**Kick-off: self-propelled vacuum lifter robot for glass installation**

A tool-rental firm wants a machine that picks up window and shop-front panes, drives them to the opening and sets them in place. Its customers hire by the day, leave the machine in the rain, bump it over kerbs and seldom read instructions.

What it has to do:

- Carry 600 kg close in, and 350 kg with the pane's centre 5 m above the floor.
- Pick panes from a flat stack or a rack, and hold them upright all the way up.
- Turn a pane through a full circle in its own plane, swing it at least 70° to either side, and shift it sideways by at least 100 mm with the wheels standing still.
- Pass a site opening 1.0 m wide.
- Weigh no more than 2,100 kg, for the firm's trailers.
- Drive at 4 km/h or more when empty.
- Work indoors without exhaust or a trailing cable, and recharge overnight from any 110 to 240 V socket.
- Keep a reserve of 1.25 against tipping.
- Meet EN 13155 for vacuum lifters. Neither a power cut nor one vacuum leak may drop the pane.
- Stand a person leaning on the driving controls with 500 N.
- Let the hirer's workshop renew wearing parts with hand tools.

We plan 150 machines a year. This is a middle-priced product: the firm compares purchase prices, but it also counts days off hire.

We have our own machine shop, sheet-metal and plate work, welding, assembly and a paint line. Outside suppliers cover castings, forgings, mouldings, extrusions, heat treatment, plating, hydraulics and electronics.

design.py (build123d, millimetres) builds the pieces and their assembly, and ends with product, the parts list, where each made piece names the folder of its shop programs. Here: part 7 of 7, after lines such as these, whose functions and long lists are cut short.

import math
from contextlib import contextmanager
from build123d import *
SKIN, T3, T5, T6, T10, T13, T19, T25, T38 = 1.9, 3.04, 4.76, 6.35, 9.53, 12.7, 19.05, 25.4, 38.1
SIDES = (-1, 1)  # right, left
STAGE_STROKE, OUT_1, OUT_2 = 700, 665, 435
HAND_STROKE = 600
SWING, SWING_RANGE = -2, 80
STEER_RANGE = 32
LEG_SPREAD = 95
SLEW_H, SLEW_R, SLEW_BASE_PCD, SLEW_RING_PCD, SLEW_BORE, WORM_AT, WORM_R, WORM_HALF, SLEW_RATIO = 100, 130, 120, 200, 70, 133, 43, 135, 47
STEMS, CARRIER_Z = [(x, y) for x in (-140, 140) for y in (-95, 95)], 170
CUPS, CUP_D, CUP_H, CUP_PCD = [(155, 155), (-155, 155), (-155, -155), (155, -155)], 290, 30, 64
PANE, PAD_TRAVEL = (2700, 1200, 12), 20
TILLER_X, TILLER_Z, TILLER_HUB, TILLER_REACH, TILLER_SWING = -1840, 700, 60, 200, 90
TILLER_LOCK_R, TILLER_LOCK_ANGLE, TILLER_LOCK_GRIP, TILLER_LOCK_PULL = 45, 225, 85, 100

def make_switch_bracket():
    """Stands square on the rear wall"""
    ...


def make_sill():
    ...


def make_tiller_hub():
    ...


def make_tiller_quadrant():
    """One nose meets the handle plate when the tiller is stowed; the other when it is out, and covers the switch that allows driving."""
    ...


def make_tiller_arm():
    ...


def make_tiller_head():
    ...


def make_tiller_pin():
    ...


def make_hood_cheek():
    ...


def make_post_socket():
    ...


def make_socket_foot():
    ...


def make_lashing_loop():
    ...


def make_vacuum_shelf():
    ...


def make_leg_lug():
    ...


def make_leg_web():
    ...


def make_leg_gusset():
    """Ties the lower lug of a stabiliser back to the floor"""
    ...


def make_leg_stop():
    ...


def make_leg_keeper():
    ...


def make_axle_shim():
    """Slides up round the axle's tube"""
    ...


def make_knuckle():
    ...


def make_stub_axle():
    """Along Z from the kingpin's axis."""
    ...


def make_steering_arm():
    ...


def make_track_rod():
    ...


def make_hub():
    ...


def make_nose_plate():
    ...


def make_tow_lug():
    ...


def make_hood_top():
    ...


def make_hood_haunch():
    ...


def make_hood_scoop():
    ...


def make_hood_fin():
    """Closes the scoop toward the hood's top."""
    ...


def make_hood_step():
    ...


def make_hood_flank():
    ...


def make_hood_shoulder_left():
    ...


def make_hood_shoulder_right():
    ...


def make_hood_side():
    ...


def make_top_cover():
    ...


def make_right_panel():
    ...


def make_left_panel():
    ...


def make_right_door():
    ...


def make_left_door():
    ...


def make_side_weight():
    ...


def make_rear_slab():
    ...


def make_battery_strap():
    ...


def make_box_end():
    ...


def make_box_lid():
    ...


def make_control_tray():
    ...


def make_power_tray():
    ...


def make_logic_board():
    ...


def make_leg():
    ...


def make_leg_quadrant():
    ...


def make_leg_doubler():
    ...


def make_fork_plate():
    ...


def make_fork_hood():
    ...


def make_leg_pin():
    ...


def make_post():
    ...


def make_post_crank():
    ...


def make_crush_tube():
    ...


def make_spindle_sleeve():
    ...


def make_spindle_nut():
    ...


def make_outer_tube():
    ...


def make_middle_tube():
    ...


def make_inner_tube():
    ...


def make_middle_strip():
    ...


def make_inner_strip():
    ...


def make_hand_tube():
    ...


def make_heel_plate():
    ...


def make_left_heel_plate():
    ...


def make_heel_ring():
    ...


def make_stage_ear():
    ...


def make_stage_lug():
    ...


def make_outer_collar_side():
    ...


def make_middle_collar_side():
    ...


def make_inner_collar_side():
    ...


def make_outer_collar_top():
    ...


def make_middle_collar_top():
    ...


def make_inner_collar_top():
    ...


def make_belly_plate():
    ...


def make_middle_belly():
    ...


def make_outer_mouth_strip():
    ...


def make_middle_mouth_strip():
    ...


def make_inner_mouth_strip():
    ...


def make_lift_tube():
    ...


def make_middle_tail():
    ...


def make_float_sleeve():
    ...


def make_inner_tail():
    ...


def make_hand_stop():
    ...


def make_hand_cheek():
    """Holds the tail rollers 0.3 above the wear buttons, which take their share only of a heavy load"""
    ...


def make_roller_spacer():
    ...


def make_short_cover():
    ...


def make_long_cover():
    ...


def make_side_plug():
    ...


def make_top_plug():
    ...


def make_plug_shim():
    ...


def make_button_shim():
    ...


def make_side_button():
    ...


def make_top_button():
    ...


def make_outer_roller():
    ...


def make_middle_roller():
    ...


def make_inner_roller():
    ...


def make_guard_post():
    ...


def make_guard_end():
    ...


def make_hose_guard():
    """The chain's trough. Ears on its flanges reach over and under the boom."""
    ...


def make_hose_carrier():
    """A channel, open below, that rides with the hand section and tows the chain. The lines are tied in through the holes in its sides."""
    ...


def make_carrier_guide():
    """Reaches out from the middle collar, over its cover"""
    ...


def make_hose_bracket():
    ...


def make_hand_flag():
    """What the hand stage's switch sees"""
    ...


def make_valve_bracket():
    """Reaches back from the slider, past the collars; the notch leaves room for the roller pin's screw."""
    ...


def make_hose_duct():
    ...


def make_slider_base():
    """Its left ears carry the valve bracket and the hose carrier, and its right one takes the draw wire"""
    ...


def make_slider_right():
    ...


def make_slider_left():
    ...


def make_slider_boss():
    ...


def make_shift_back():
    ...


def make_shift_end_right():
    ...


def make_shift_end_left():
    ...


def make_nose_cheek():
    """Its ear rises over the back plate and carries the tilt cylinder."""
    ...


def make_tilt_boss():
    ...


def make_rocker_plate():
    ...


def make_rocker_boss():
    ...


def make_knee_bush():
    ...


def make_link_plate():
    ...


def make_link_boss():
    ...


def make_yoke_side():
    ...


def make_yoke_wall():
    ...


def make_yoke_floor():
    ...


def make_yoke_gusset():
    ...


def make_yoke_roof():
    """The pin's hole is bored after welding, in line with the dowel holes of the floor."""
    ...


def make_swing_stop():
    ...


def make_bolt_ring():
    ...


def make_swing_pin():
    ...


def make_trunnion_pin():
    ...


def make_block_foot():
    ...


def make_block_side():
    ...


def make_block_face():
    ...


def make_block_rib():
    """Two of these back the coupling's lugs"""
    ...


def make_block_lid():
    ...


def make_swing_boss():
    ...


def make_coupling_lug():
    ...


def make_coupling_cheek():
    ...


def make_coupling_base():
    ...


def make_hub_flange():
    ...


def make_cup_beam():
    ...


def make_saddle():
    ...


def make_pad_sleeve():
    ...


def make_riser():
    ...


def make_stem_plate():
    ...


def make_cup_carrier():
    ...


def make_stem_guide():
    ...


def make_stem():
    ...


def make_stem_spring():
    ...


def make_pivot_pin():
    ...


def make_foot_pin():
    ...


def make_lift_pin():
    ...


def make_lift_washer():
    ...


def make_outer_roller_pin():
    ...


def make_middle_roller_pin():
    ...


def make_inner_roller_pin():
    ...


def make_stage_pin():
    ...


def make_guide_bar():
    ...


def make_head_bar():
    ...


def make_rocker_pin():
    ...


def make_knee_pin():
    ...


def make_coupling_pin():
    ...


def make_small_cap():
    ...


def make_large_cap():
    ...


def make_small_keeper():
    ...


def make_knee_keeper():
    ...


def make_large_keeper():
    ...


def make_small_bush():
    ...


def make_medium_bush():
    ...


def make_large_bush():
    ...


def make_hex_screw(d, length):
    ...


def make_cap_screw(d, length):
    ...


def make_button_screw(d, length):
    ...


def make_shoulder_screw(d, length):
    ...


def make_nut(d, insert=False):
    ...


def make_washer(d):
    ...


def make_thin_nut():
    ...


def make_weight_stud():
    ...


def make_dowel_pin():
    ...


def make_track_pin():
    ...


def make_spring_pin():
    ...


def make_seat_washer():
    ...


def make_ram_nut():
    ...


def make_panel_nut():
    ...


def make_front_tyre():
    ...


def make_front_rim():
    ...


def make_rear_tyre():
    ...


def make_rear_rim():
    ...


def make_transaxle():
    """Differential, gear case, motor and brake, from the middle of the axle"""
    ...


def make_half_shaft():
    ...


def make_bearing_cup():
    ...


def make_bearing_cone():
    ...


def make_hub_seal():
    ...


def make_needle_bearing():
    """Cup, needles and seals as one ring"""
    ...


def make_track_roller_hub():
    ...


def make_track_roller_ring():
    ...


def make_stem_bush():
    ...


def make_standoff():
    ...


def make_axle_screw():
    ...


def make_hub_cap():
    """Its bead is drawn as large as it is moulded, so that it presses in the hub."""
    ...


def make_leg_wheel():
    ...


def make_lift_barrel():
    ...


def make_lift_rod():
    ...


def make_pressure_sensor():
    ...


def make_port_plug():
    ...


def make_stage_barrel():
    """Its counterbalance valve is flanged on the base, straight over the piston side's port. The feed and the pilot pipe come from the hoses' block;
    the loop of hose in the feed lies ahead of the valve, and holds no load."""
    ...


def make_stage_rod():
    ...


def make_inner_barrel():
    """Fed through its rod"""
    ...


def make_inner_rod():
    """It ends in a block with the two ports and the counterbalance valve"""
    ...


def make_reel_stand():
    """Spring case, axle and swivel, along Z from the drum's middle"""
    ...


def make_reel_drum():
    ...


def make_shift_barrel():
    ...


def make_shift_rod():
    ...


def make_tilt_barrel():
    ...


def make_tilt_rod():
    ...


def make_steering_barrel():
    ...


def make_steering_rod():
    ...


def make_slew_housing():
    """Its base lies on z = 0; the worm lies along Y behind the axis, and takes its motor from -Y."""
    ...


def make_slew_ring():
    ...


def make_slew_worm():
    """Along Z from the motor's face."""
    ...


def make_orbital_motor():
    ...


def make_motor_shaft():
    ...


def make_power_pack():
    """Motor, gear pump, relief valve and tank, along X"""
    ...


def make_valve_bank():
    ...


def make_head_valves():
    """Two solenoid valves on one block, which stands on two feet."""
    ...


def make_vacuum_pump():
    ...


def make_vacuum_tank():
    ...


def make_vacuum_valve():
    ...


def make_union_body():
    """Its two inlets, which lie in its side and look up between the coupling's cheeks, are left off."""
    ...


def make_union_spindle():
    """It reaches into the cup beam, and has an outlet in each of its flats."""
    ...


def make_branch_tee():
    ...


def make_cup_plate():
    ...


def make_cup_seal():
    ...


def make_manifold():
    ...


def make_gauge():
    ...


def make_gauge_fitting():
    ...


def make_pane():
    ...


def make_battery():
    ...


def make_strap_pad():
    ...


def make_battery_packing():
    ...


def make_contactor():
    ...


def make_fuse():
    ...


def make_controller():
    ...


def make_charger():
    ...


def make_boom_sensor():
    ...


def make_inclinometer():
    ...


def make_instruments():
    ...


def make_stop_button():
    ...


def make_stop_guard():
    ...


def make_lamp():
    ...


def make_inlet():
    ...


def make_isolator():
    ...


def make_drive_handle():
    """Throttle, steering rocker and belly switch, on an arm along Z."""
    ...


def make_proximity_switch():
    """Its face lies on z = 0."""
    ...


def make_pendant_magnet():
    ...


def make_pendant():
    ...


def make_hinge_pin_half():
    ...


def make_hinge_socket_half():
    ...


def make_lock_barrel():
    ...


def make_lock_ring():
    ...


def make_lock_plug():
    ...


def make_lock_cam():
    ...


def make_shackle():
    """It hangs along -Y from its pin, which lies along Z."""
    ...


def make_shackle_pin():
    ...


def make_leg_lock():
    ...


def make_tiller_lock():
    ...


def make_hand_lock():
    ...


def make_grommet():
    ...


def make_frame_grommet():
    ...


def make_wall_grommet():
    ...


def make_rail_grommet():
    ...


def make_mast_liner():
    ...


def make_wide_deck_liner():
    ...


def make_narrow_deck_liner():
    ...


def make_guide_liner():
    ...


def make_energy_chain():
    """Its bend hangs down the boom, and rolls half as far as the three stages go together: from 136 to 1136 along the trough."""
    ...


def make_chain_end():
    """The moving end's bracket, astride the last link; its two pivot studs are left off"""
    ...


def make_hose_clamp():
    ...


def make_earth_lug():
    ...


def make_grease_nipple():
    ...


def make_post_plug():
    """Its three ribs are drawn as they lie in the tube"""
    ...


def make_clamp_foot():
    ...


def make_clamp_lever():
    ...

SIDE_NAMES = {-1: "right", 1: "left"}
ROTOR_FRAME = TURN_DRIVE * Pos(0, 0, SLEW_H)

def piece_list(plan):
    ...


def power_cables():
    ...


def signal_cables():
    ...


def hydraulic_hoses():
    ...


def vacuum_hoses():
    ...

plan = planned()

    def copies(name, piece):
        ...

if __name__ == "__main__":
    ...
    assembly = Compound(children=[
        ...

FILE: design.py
        *copies("Post socket", make_post_socket()),  # Post socket
        *copies("Hood cheek", make_hood_cheek()),  # Hood cheek
        *copies("Lashing loop", make_lashing_loop()),  # Lashing loop
        *copies("Socket foot", make_socket_foot()),  # Socket foot
        *copies("Leg web", make_leg_web()),  # Leg web
        *copies("Leg gusset", make_leg_gusset()),  # Leg gusset
        *copies("Leg lug", make_leg_lug()),  # Leg lug
        *copies("Leg stop", make_leg_stop()),  # Leg stop
        *copies("Leg keeper", make_leg_keeper()),  # Leg keeper
        *copies("Vacuum shelf", make_vacuum_shelf()),  # Vacuum shelf

        *copies("Large bush", make_large_bush()),  # Large bush
        *copies("Grease nipple", make_grease_nipple()),  # Grease nipple
        *copies("Rail grommet", make_rail_grommet()),  # Rail grommet
        *copies("Mast liner", make_mast_liner()),  # Mast liner
        *copies("Wide deck liner", make_wide_deck_liner()),  # Wide deck liner
        *copies("Narrow deck liner", make_narrow_deck_liner()),  # Narrow deck liner
        *copies("Half shaft", make_half_shaft()),  # Half shaft
        *copies("Transaxle", make_transaxle()),  # Transaxle
        *copies("Axle shim", make_axle_shim()),  # Axle shim
        *copies("Hex screw M12x30", make_hex_screw(12, 30)),  # Hex screw M12x30
        *copies("Front rim", make_front_rim()),  # Front rim
        *copies("Front tyre", make_front_tyre()),  # Front tyre
        *copies("Hex screw M12x20", make_hex_screw(12, 20)),  # Hex screw M12x20
        *copies("Knuckle", make_knuckle()),  # Knuckle
        *copies("Stub axle", make_stub_axle()),  # Stub axle
        *copies("Steering arm", make_steering_arm()),  # Steering arm
        *copies("Large cap", make_large_cap()),  # Large cap
        *copies("Hex screw M10x20", make_hex_screw(10, 20)),  # Hex screw M10x20
        *copies("Hub", make_hub()),  # Hub
        *copies("Bearing cup", make_bearing_cup()),  # Bearing cup
        *copies("Bearing cone", make_bearing_cone()),  # Bearing cone
        *copies("Hub seal", make_hub_seal()),  # Hub seal
        *copies("Washer M20", make_washer(20)),  # Washer M20
        *copies("Lock nut M20", make_nut(20, insert=True)),  # Lock nut M20
        *copies("Hub cap", make_hub_cap()),  # Hub cap
        *copies("Track rod", make_track_rod()),  # Track rod
        *copies("Shoulder screw 16x20", make_shoulder_screw(16, 20)),  # Shoulder screw 16x20
        *copies("Steering barrel", make_steering_barrel()),  # Steering barrel
        *copies("Steering rod", make_steering_rod()),  # Steering rod
        *copies("Shoulder screw 16x25", make_shoulder_screw(16, 25)),  # Shoulder screw 16x25
        *copies("Rear rim", make_rear_rim()),  # Rear rim
        *copies("Rear tyre", make_rear_tyre()),  # Rear tyre
        *copies("Power pack", make_power_pack()),  # Power pack
        *copies("Hex screw M8x25", make_hex_screw(8, 25)),  # Hex screw M8x25
        *copies("Lock nut M8", make_nut(8, insert=True)),  # Lock nut M8
        *copies("Vacuum pump", make_vacuum_pump()),  # Vacuum pump
        *copies("Button screw M6x10", make_button_screw(6, 10)),  # Button screw M6x10
        *copies("Vacuum tank", make_vacuum_tank()),  # Vacuum tank
        *copies("Vacuum valve", make_vacuum_valve()),  # Vacuum valve
        *copies("Inclinometer", make_inclinometer()),  # Inclinometer
        *copies("Control tray", make_control_tray()),  # Control tray
        *copies("Box end", make_box_end()),  # Box end
        *copies("Grommet", make_grommet()),  # Grommet
        *copies("Standoff", make_standoff()),  # Standoff
        *copies("Logic board", make_logic_board()),  # Logic board
        *copies("Cap screw M3x6", make_cap_screw(3, 6)),  # Cap screw M3x6
        *copies("Box lid", make_box_lid()),  # Box lid
        *copies("Button screw M6x8", make_button_screw(6, 8)),  # Button screw M6x8
        *copies("Contactor", make_contactor()),  # Contactor
        *copies("Main fuse", make_fuse()),  # Main fuse
        *copies("Power tray", make_power_tray()),  # Power tray
        *copies("Traction controller", make_controller()),  # Traction controller
        *copies("Charger", make_charger()),  # Charger
        *copies("Earth lug", make_earth_lug()),  # Earth lug
        *copies("Hex screw M6x10", make_hex_screw(6, 10)),  # Hex screw M6x10
        *copies("Button screw M6x16", make_button_screw(6, 16)),  # Button screw M6x16
        *copies("Battery packing", make_battery_packing()),  # Battery packing
        *copies("Battery", make_battery()),  # Battery
        *copies("Battery strap", make_battery_strap()),  # Battery strap
        *copies("Strap pad", make_strap_pad()),  # Strap pad
        *copies("Vacuum gauge", make_gauge()),  # Vacuum gauge
        *copies("Gauge fitting", make_gauge_fitting()),  # Gauge fitting
        *copies("Warning lamp", make_lamp()),  # Warning lamp
        *copies("Panel nut", make_panel_nut()),  # Panel nut
        *copies("Sounder", make_lamp()),  # Sounder
        *copies("Proximity switch", make_proximity_switch()),  # Proximity switch
        *copies("Thin nut", make_thin_nut()),  # Thin nut
        *copies("Valve bank", make_valve_bank()),  # Valve bank
        *copies("Pendant magnet", make_pendant_magnet()),  # Pendant magnet
        *copies("Pendant", make_pendant()),  # Pendant
        *copies("Tiller hub", make_tiller_hub()),  # Tiller hub
        *copies("Tiller quadrant", make_tiller_quadrant()),  # Tiller quadrant
        *copies("Tiller arm", make_tiller_arm()),  # Tiller arm
        *copies("Tiller head", make_tiller_head()),  # Tiller head
        *copies("Stop button", make_stop_button()),  # Stop button
        *copies("Drive handle", make_drive_handle()),  # Drive handle
        *copies("Button screw M6x12", make_button_screw(6, 12)),  # Button screw M6x12
        *copies("Tiller pin", make_tiller_pin()),  # Tiller pin
        *copies("Small cap", make_small_cap()),  # Small cap
        *copies("Tiller lock", make_tiller_lock()),  # Tiller lock
        *copies("Weight stud", make_weight_stud()),  # Weight stud
        *copies("Side weight", make_side_weight()),  # Side weight
        *copies("Nut M20", make_nut(20)),  # Nut M20
        *copies("Rear slab", make_rear_slab()),  # Rear slab
        *copies("Hex screw M20x220", make_hex_screw(20, 220)),  # Hex screw M20x220
        *copies("Hood top", make_hood_top()),  # Hood top
        *copies("Hood fin", make_hood_fin()),  # Hood fin
        *copies("Hood haunch", make_hood_haunch()),  # Hood haunch
        *copies("Hood flank", make_hood_flank()),  # Hood flank
        *copies("Hood step", make_hood_step()),  # Hood step
        *copies("Hood shoulder right", make_hood_shoulder_right()),  # Hood shoulder right
        *copies("Hood side", make_hood_side()),  # Hood side
        *copies("Hood scoop", make_hood_scoop()),  # Hood scoop
        *copies("Hood shoulder left", make_hood_shoulder_left()),  # Hood shoulder left
        *copies("Nose plate", make_nose_plate()),  # Nose plate
        *copies("Tow lug", make_tow_lug()),  # Tow lug
        *copies("Button screw M10x25", make_button_screw(10, 25)),  # Button screw M10x25
        *copies("Lock nut M10", make_nut(10, insert=True)),  # Lock nut M10
        *copies("Sill", make_sill()),  # Sill
        *copies("Right panel", make_right_panel()),  # Right panel
        *copies("Right door", make_right_door()),  # Right door
        *copies("Hinge pin half", make_hinge_pin_half()),  # Hinge pin half
        *copies("Hinge socket half", make_hinge_socket_half()),  # Hinge socket half
        *copies("Lock barrel", make_lock_barrel()),  # Lock barrel
        *copies("Lock plug", make_lock_plug()),  # Lock plug
        *copies("Lock ring", make_lock_ring()),  # Lock ring
        *copies("Lock cam", make_lock_cam()),  # Lock cam
        *copies("Stop guard", make_stop_guard()),  # Stop guard
        *copies("Instrument panel", make_instruments()),  # Instrument panel
        *copies("Button screw M5x12", make_button_screw(5, 12)),  # Button screw M5x12
        *copies("Lock nut M5", make_nut(5, insert=True)),  # Lock nut M5
        *copies("Shackle", make_shackle()),  # Shackle
        *copies("Shackle pin", make_shackle_pin()),  # Shackle pin
        *copies("Left panel", make_left_panel()),  # Left panel
        *copies("Left door", make_left_door()),  # Left door
        *copies("Isolator", make_isolator()),  # Isolator
        *copies("Mains inlet", make_inlet()),  # Mains inlet
        *copies("Top cover", make_top_cover()),  # Top cover
        *copies("Leg", make_leg()),  # Leg
        *copies("Leg quadrant", make_leg_quadrant()),  # Leg quadrant
        *copies("Leg doubler", make_leg_doubler()),  # Leg doubler
        *copies("Fork plate", make_fork_plate()),  # Fork plate
        *copies("Fork hood", make_fork_hood()),  # Fork hood
        *copies("Leg wheel", make_leg_wheel()),  # Leg wheel
        *copies("Axle screw", make_axle_screw()),  # Axle screw
        *copies("Leg pin", make_leg_pin()),  # Leg pin
        *copies("Leg lock", make_leg_lock()),  # Leg lock
        *copies("Post", make_post()),  # Post
        *copies("Crush tube", make_crush_tube()),  # Crush tube
        *copies("Post crank", make_post_crank()),  # Post crank
        *copies("Spindle sleeve", make_spindle_sleeve()),  # Spindle sleeve
        *copies("Spindle nut", make_spindle_nut()),  # Spindle nut
        *copies("Post plug", make_post_plug()),  # Post plug
        *copies("Clamp foot", make_clamp_foot()),  # Clamp foot
        *copies("Clamp lever", make_clamp_lever()),  # Clamp lever
        *copies("Cap screw M10x70", make_cap_screw(10, 70)),  # Cap screw M10x70
        *copies("Outer tube", make_outer_tube()),  # Outer tube
        *copies("Heel plate", make_heel_plate()),  # Heel plate
        *copies("Heel ring", make_heel_ring()),  # Heel ring
        *copies("Stage ear", make_stage_ear()),  # Stage ear
        *copies("Large keeper", make_large_keeper()),  # Large keeper
        *copies("Outer collar side", make_outer_collar_side()),  # Outer collar side
        *copies("Outer mouth strip", make_outer_mouth_strip()),  # Outer mouth strip
        *copies("Outer collar top", make_outer_collar_top()),  # Outer collar top
        *copies("Belly plate", make_belly_plate()),  # Belly plate
        *copies("Lift tube", make_lift_tube()),  # Lift tube
        *copies("Guard end", make_guard_end()),  # Guard end
        *copies("Guard post", make_guard_post()),  # Guard post
        *copies("Middle tube", make_middle_tube()),  # Middle tube
        *copies("Middle tail", make_middle_tail()),  # Middle tail
        *copies("Middle collar side", make_middle_collar_side()),  # Middle collar side
        *copies("Middle mouth strip", make_middle_mouth_strip()),  # Middle mouth strip
        *copies("Middle collar top", make_middle_collar_top()),  # Middle collar top
        *copies("Middle belly", make_middle_belly()),  # Middle belly
        *copies("Stage lug", make_stage_lug()),  # Stage lug
        *copies("Inner tube", make_inner_tube()),  # Inner tube
        *copies("Inner tail", make_inner_tail()),  # Inner tail
        *copies("Inner collar side", make_inner_collar_side()),  # Inner collar side
        *copies("Inner mouth strip", make_inner_mouth_strip()),  # Inner mouth strip
        *copies("Inner collar top", make_inner_collar_top()),  # Inner collar top
        *copies("Hose bracket", make_hose_bracket()),  # Hose bracket
        *copies("Inner barrel", make_inner_barrel()),  # Inner barrel
        *copies("Inner rod", make_inner_rod()),  # Inner rod
        *copies("Cap screw M10x25", make_cap_screw(10, 25)),  # Cap screw M10x25
        *copies("Button shim", make_button_shim()),  # Button shim
        *copies("Top button", make_top_button()),  # Top button
        *copies("Side button", make_side_button()),  # Side button
        *copies("Hex screw M10x30", make_hex_screw(10, 30)),  # Hex screw M10x30
        *copies("Middle roller", make_middle_roller()),  # Middle roller
        *copies("Needle bearing", make_needle_bearing()),  # Needle bearing
        *copies("Middle roller pin", make_middle_roller_pin()),  # Middle roller pin
        *copies("Side plug", make_side_plug()),  # Side plug
        *copies("Plug shim", make_plug_shim()),  # Plug shim
        *copies("Long cover", make_long_cover()),  # Long cover
        *copies("Top plug", make_top_plug()),  # Top plug
        *copies("Short cover", make_short_cover()),  # Short cover
        *copies("Outer roller", make_outer_roller()),  # Outer roller
        *copies("Outer roller pin", make_outer_roller_pin()),  # Outer roller pin
        *copies("Hand tube", make_hand_tube()),  # Hand tube
        *copies("Hand stop", make_hand_stop()),  # Hand stop
        *copies("Hand cheek", make_hand_cheek()),  # Hand cheek
        *copies("Slider base", make_slider_base()),  # Slider base
        *copies("Valve bracket", make_valve_bracket()),  # Valve bracket
        *copies("Slider right", make_slider_right()),  # Slider right
        *copies("Slider left", make_slider_left()),  # Slider left
        *copies("Slider boss", make_slider_boss()),  # Slider boss
        *copies("Track roller hub", make_track_roller_hub()),  # Track roller hub
        *copies("Track roller ring", make_track_roller_ring()),  # Track roller ring
        *copies("Roller spacer", make_roller_spacer()),  # Roller spacer
        *copies("Track pin", make_track_pin()),  # Track pin
        *copies("Inner roller", make_inner_roller()),  # Inner roller
        *copies("Inner roller pin", make_inner_roller_pin()),  # Inner roller pin
        *copies("Hand lock", make_hand_lock()),  # Hand lock
        *copies("Hose carrier", make_hose_carrier()),  # Hose carrier
        *copies("Button screw M8x12", make_button_screw(8, 12)),  # Button screw M8x12
        *copies("Head valves", make_head_valves()),  # Head valves
        *copies("Cap screw M8x75", make_cap_screw(8, 75)),  # Cap screw M8x75
        *copies("Stage barrel", make_stage_barrel()),  # Stage barrel
        *copies("Stage rod", make_stage_rod()),  # Stage rod
        *copies("Stage pin", make_stage_pin()),  # Stage pin
        *copies("Hose guard", make_hose_guard()),  # Hose guard
        *copies("Switch bracket", make_switch_bracket()),  # Switch bracket
        *copies("Frame grommet", make_frame_grommet()),  # Frame grommet
        *copies("Wall grommet", make_wall_grommet()),  # Wall grommet
        *copies("Left heel plate", make_left_heel_plate()),  # Left heel plate
        *copies("Middle strip", make_middle_strip()),  # Middle strip
        *copies("Inner strip", make_inner_strip()),  # Inner strip
        *copies("Float sleeve", make_float_sleeve()),  # Float sleeve
        *copies("Carrier guide", make_carrier_guide()),  # Carrier guide
        *copies("Guide liner", make_guide_liner()),  # Guide liner
        *copies("Hand flag", make_hand_flag()),  # Hand flag
        *copies("Energy chain", make_energy_chain()),  # Energy chain
        *copies("Chain end", make_chain_end()),  # Chain end
        *copies("Reel stand", make_reel_stand()),  # Reel stand
        *copies("Reel drum", make_reel_drum()),  # Reel drum
        *copies("Hose clamp", make_hose_clamp()),  # Hose clamp
        *copies("Hex screw M8x12", make_hex_screw(8, 12)),  # Hex screw M8x12
        *copies("Boom sensor", make_boom_sensor()),  # Boom sensor
        *copies("Hose duct", make_hose_duct()),  # Hose duct
        *copies("Pivot pin", make_pivot_pin()),  # Pivot pin
        *copies("Lift barrel", make_lift_barrel()),  # Lift barrel
        *copies("Lift rod", make_lift_rod()),  # Lift rod
        *copies("Pressure sensor", make_pressure_sensor()),  # Pressure sensor
        *copies("Port plug", make_port_plug()),  # Port plug
        *copies("Foot pin", make_foot_pin()),  # Foot pin
        *copies("Lift pin", make_lift_pin()),  # Lift pin
        *copies("Spring pin", make_spring_pin()),  # Spring pin
        *copies("Lift washer", make_lift_washer()),  # Lift washer
        *copies("Shift barrel", make_shift_barrel()),  # Shift barrel
        *copies("Shift rod", make_shift_rod()),  # Shift rod
        *copies("Ram nut", make_ram_nut()),  # Ram nut
        *copies("Shift back", make_shift_back()),  # Shift back
        *copies("Shift end right", make_shift_end_right()),  # Shift end right
        *copies("Shift end left", make_shift_end_left()),  # Shift end left
        *copies("Nose cheek", make_nose_cheek()),  # Nose cheek
        *copies("Small keeper", make_small_keeper()),  # Small keeper
        *copies("Tilt boss", make_tilt_boss()),  # Tilt boss
        *copies("Medium bush", make_medium_bush()),  # Medium bush
        *copies("Guide bar", make_guide_bar()),  # Guide bar
        *copies("Washer M16", make_washer(16)),  # Washer M16
        *copies("Lock nut M16", make_nut(16, insert=True)),  # Lock nut M16
        *copies("Rocker boss", make_rocker_boss()),  # Rocker boss
        *copies("Rocker plate", make_rocker_plate()),  # Rocker plate
        *copies("Knee bush", make_knee_bush()),  # Knee bush
        *copies("Small bush", make_small_bush()),  # Small bush
        *copies("Tilt barrel", make_tilt_barrel()),  # Tilt barrel
        *copies("Tilt rod", make_tilt_rod()),  # Tilt rod
        *copies("Rocker pin", make_rocker_pin()),  # Rocker pin
        *copies("Trunnion pin", make_trunnion_pin()),  # Trunnion pin
        *copies("Cap screw M6x16", make_cap_screw(6, 16)),  # Cap screw M6x16
        *copies("Link boss", make_link_boss()),  # Link boss
        *copies("Link plate", make_link_plate()),  # Link plate
        *copies("Knee keeper", make_knee_keeper()),  # Knee keeper
        *copies("Knee pin", make_knee_pin()),  # Knee pin
        *copies("Yoke floor", make_yoke_floor()),  # Yoke floor
        *copies("Yoke wall", make_yoke_wall()),  # Yoke wall
        *copies("Yoke side", make_yoke_side()),  # Yoke side
        *copies("Yoke roof", make_yoke_roof()),  # Yoke roof
        *copies("Swing stop", make_swing_stop()),  # Swing stop
        *copies("Yoke gusset", make_yoke_gusset()),  # Yoke gusset
        *copies("Slewing housing", make_slew_housing()),  # Slewing housing
        *copies("Slewing ring", make_slew_ring()),  # Slewing ring
        *copies("Slewing worm", make_slew_worm()),  # Slewing worm
        *copies("Orbital motor", make_orbital_motor()),  # Orbital motor
        *copies("Motor shaft", make_motor_shaft()),  # Motor shaft
        *copies("Cap screw M8x25", make_cap_screw(8, 25)),  # Cap screw M8x25
        *copies("Dowel pin", make_dowel_pin()),  # Dowel pin
        *copies("Bolt ring", make_bolt_ring()),  # Bolt ring
        *copies("Cap screw M12x35", make_cap_screw(12, 35)),  # Cap screw M12x35
        *copies("Block foot", make_block_foot()),  # Block foot
        *copies("Block face", make_block_face()),  # Block face
        *copies("Block rib", make_block_rib()),  # Block rib
        *copies("Block side", make_block_side()),  # Block side
        *copies("Block lid", make_block_lid()),  # Block lid
        *copies("Swing boss", make_swing_boss()),  # Swing boss
        *copies("Coupling lug", make_coupling_lug()),  # Coupling lug
        *copies("Swing pin", make_swing_pin()),  # Swing pin
        *copies("Hex screw M8x20", make_hex_screw(8, 20)),  # Hex screw M8x20
        *copies("Head bar", make_head_bar()),  # Head bar
        *copies("Coupling base", make_coupling_base()),  # Coupling base
        *copies("Coupling cheek", make_coupling_cheek()),  # Coupling cheek
        *copies("Cap screw M12x30", make_cap_screw(12, 30)),  # Cap screw M12x30
        *copies("Union body", make_union_body()),  # Union body
        *copies("Union spindle", make_union_spindle()),  # Union spindle
        *copies("Hub flange", make_hub_flange()),  # Hub flange
        *copies("Cup beam", make_cup_beam()),  # Cup beam
        *copies("Saddle", make_saddle()),  # Saddle
        *copies("Washer M10", make_washer(10)),  # Washer M10
        *copies("Hex screw M10x70", make_hex_screw(10, 70)),  # Hex screw M10x70
        *copies("Branch tee", make_branch_tee()),  # Branch tee
        *copies("Pad sleeve", make_pad_sleeve()),  # Pad sleeve
        *copies("Riser", make_riser()),  # Riser
        *copies("Stem plate", make_stem_plate()),  # Stem plate
        *copies("Stem guide", make_stem_guide()),  # Stem guide
        *copies("Stem bush", make_stem_bush()),  # Stem bush
        *copies("Stem spring", make_stem_spring()),  # Stem spring
        *copies("Stem", make_stem()),  # Stem
        *copies("Seat washer", make_seat_washer()),  # Seat washer
        *copies("Cup carrier", make_cup_carrier()),  # Cup carrier
        *copies("Manifold", make_manifold()),  # Manifold
        *copies("Cap screw M6x20", make_cap_screw(6, 20)),  # Cap screw M6x20
        *copies("Cup plate", make_cup_plate()),  # Cup plate
        *copies("Cup seal", make_cup_seal()),  # Cup seal
        *copies("Coupling pin", make_coupling_pin()),  # Coupling pin
        *copies("Pane", make_pane()),  # Pane
    ])

    def driven(joint, by, rated, peak, speed):
        return {"joint": joint, "by": [f"{name}-{number}" for name, number in by], "rated": rated, "peak": peak, "speed": speed, "brake": True}

    def ram(name):
        return [(f"{name} barrel", 1), (f"{name} rod", 1)]

    product = {
        "name": "Glazing robot",
        "yearly": 150,
        "pieces": piece_list(plan),
        "bodies": plan.bodies,
        # Screws in tapped holes, the clamp levers and the shift cylinder's nut go in with threadlocker; bushes without a nipple are greased as they go in.
        "joins": plan.joins,
        # The hand stage is set with the boom level and no load: pull its pin and draw the head along by its plates. On its rollers that takes about 100 N.
        "joints": plan.joints,
        "loops": plan.loops,
        "springs": plan.springs,
        "stops": [
            {"joint": "hand stage", "at": 0, "between": ["Slider base-1", "Inner collar top-1"]},
            {"joint": "hand stage", "at": HAND_STROKE, "between": ["Hand stop-1", "Top plug-5"]},
            *[{"joint": "tiller", "at": at, "between": ["Tiller quadrant-1", "Handle plate-1"]} for at in (0, TILLER_SWING)],
            *[{"joint": "right steering", "at": s * STEER_RANGE, "between": ["Steering rod-1", "Steering barrel-1"]} for s in SIDES],
            *[{"joint": "swing", "at": s * SWING_RANGE - SWING, "between": ["Swing stop-1", f"Swing stop-{k}"]} for k, s in enumerate(SIDES, 2)],
            {"joint": "pads", "at": 0, "between": plan.pad_stop},
            {"joint": "pads", "at": PAD_TRAVEL, "between": ["Manifold-1", "Stem plate-1"]},
            *[{"joint": f"{SIDE_NAMES[s]} leg", "at": at, "between": [f"Leg-{k}", f"{stop}-{k}"]} for k, s in enumerate(SIDES, 1) for at, stop in ((0, "Leg stop"), (LEG_SPREAD, "Leg keeper"))],
        ],
        "couples": [{"follows": f"{name} worm", "drive": name, "ratio": SLEW_RATIO, "between": [f"Slewing worm-{k}", f"Slewing ring-{k}"], "unit": True} for k, name in enumerate(("swing", "rotation"), 1)],
        "rolls": {"along": [0, -1, 0], "wheels": [["right wheel", "Front tyre-1"], ["left wheel", "Front tyre-2"], ["right rear wheel", "Rear tyre-1"], ["left rear wheel", "Rear tyre-2"]]},
        # At 180 bar and 5.5 l/min. The lift's two cylinders give 112 kN on a lever of 420 with the boom level; the orbital motors 190 N m into worms of 36% efficiency.
        # Counterbalance valves hold the lift, the stages and the tilt, closed-centre valves the shift and the steering, the worms the swing and the rotation,
        # and the transaxle's spring-applied brake the wheels.
        "drives": [
            *[driven(f"{SIDE_NAMES[s]} wheel", [("Transaxle", 1), ("Half shaft", k)], 250, 620, 360) for k, s in enumerate(SIDES, 1)],
            driven("right steering", ram("Steering"), 650, 780, 20),
            driven("lift", ram("Lift"), 42000, 47000, 2),
            driven("stage 1", ram("Stage"), 20000, 31000, 45),
            driven("stage 2", ram("Inner"), 20000, 31000, 45),
            driven("shift", ram("Shift"), 22000, 26000, 20),
            driven("tilt", ram("Tilt"), 6800, 7100, 5),
            driven("swing", [("Orbital motor", 1), ("Motor shaft", 1)], 3200, 3500, 7),
            driven("rotation", [("Orbital motor", 2), ("Motor shaft", 2)], 3200, 3500, 7),
        ],
        # Load chart, stabilisers spread and side weights on, at 1.25 against tipping: with the boom level 600 kg closed, 220 kg with both stages out, 125 kg with the hand stage out too.
        # With the hand stage out 350 kg at most, which all three stages out allow from 45 degrees up.
        # Backward, the braked front axle keeps 30% of the weight: 600 kg goes overhead to 60 degrees with the boom closed, to 70 with both stages out; a rear wheel then bears 860 kg.
        # With a stabiliser folded the boom stays closed and below 30 degrees: 600 kg with the swing in the middle, 300 kg with it anywhere else. At full side shift it then tips at 10 degrees or more.
        # With a side weight off every load is halved: 110 kg level with both stages out, where 194 kg would tip it.
        # The board works the load out from both lift cylinders' pressures, the boom's angle and whole length and the head's tilt, picks the chart by the switches of hand stage, stabilisers, side weights and swing,
        # and stops every move that would leave the chart, and raising or reaching on ground that slopes more than 3 degrees.
        # It allows full speed only empty, with the boom closed and below 20 degrees. Otherwise the robot creeps at 0.2 m/s on a ramp of 0.03 g:
        # at the chart's worst point the rear wheels lift at 0.13 g, and a dead stop brings 44 J of the 320 J that would tip it.
        # Eight cups of 150 kg carry the load. One circuit alone holds about 700 kg upright, which is twice 350 kg (EN 13155):
        # a heavier pane, and any pane over people or on a building site, is slung to the eyes of the stem plates as well.
        "tools": [{"on": "Cup carrier-1", "at": [round(v, 1) for v in (ROTOR_FRAME * Pos(0, 0, CARRIER_Z + T10 + CUP_H)).position], "payload_kg": 600}],
        # Supply: two 12 V 150 Ah batteries in series. The charger, 24 V 20 A, feeds them through a 30 A fuse and stops the traction controller while it has mains;
        # the inlet's earth goes to a stud on the left panel and to one on the chassis.
        # 24 V power rail, 350 A fuse, isolator, main contactor, 50 mm2: traction controller (170 A; three phases, brake and speed sensor of the transaxle)
        # and power pack (115 A), together when it steers on the move.
        # 24 V control rail, 25 A fuse, ahead of the isolator so that vacuum and alarm stay live: the logic board, with twelve fused branches and its own 5 V, 0.5 A, from 9 to 72 V.
        # Without the microcontroller: each tank's vacuum switch runs its own pump (2.5 A, own fuse), and by its second contact the lamp and the sounder (own fuse).
        # Microcontroller outputs, one MOSFET each: lamp and sounder, the pack's solenoid, the contactor's coil, the traction controller's full-speed line, and the grip and release coils
        # of the two latching vacuum valves (0.33 A each). Released, a valve vents its cups and shuts its tank, which pumps down and rests; it stays so until the next grip.
        # The stop buttons of both panels, the tiller and the pendant lie in series with that coil and with the release coils, which also need both release buttons of the pendant.
        # Inputs: boom length and angle, three lift pressures, low vacuum, key, start button, the switches of both stabilisers and both side weights, and the tiller's switch, which allows driving only with the tiller out.
        # CAN bus with 24 V: valve bank, both head valve blocks (the first reads the hand stage's switch, the second the swing's), both inclinometers, traction controller, drive handle and pendant.
        # Hoses and leads cross each hinge at its axis or in a slack bow; an energy chain takes them over the boom's travel, and a spring reel feeds the second stage.
        "cables": power_cables() + signal_cables() + hydraulic_hoses() + vacuum_hoses(),
        "order": plan.steps[0],
        "show": [
            {"move": {"lift": -10, "stage 1": -120, "stage 2": -80, "tilt": -6, "tiller lock": TILLER_LOCK_PULL}, "seconds": 0.5},
            {"move": {"lift": -38, "stage 1": -450, "stage 2": -300, "tilt": -22, "tiller": TILLER_SWING}, "seconds": 1.4},
            {"move": {"rotation": 45, "tiller lock": 0}, "seconds": 0.6},
            {"move": {"rotation": 90, "swing": 30, "roll": 400}, "seconds": 1.2},
            {"move": {"swing": 0, "shift": 70, "stage 1": -200, "right steering": 20}, "seconds": 1},
            {"move": {"lift": 0, "stage 1": 0, "stage 2": 0, "tilt": 0, "rotation": 0, "shift": 0, "right steering": 0, "roll": 0}, "seconds": 2},
        ],
        "carries": [{"on": ["Cup carrier-1", "Cup carrier-2"], "newtons": 5890}],
        "spec": {"grams": 1690700, "volts": 24, "watts": 5700,
                 "work": [{"drive": stage, "by": "fluid", "out": stage, "travel": STAGE_STROKE, "newtons": 5890, "rated": 20000} for stage in ("stage 1", "stage 2")]},
    }
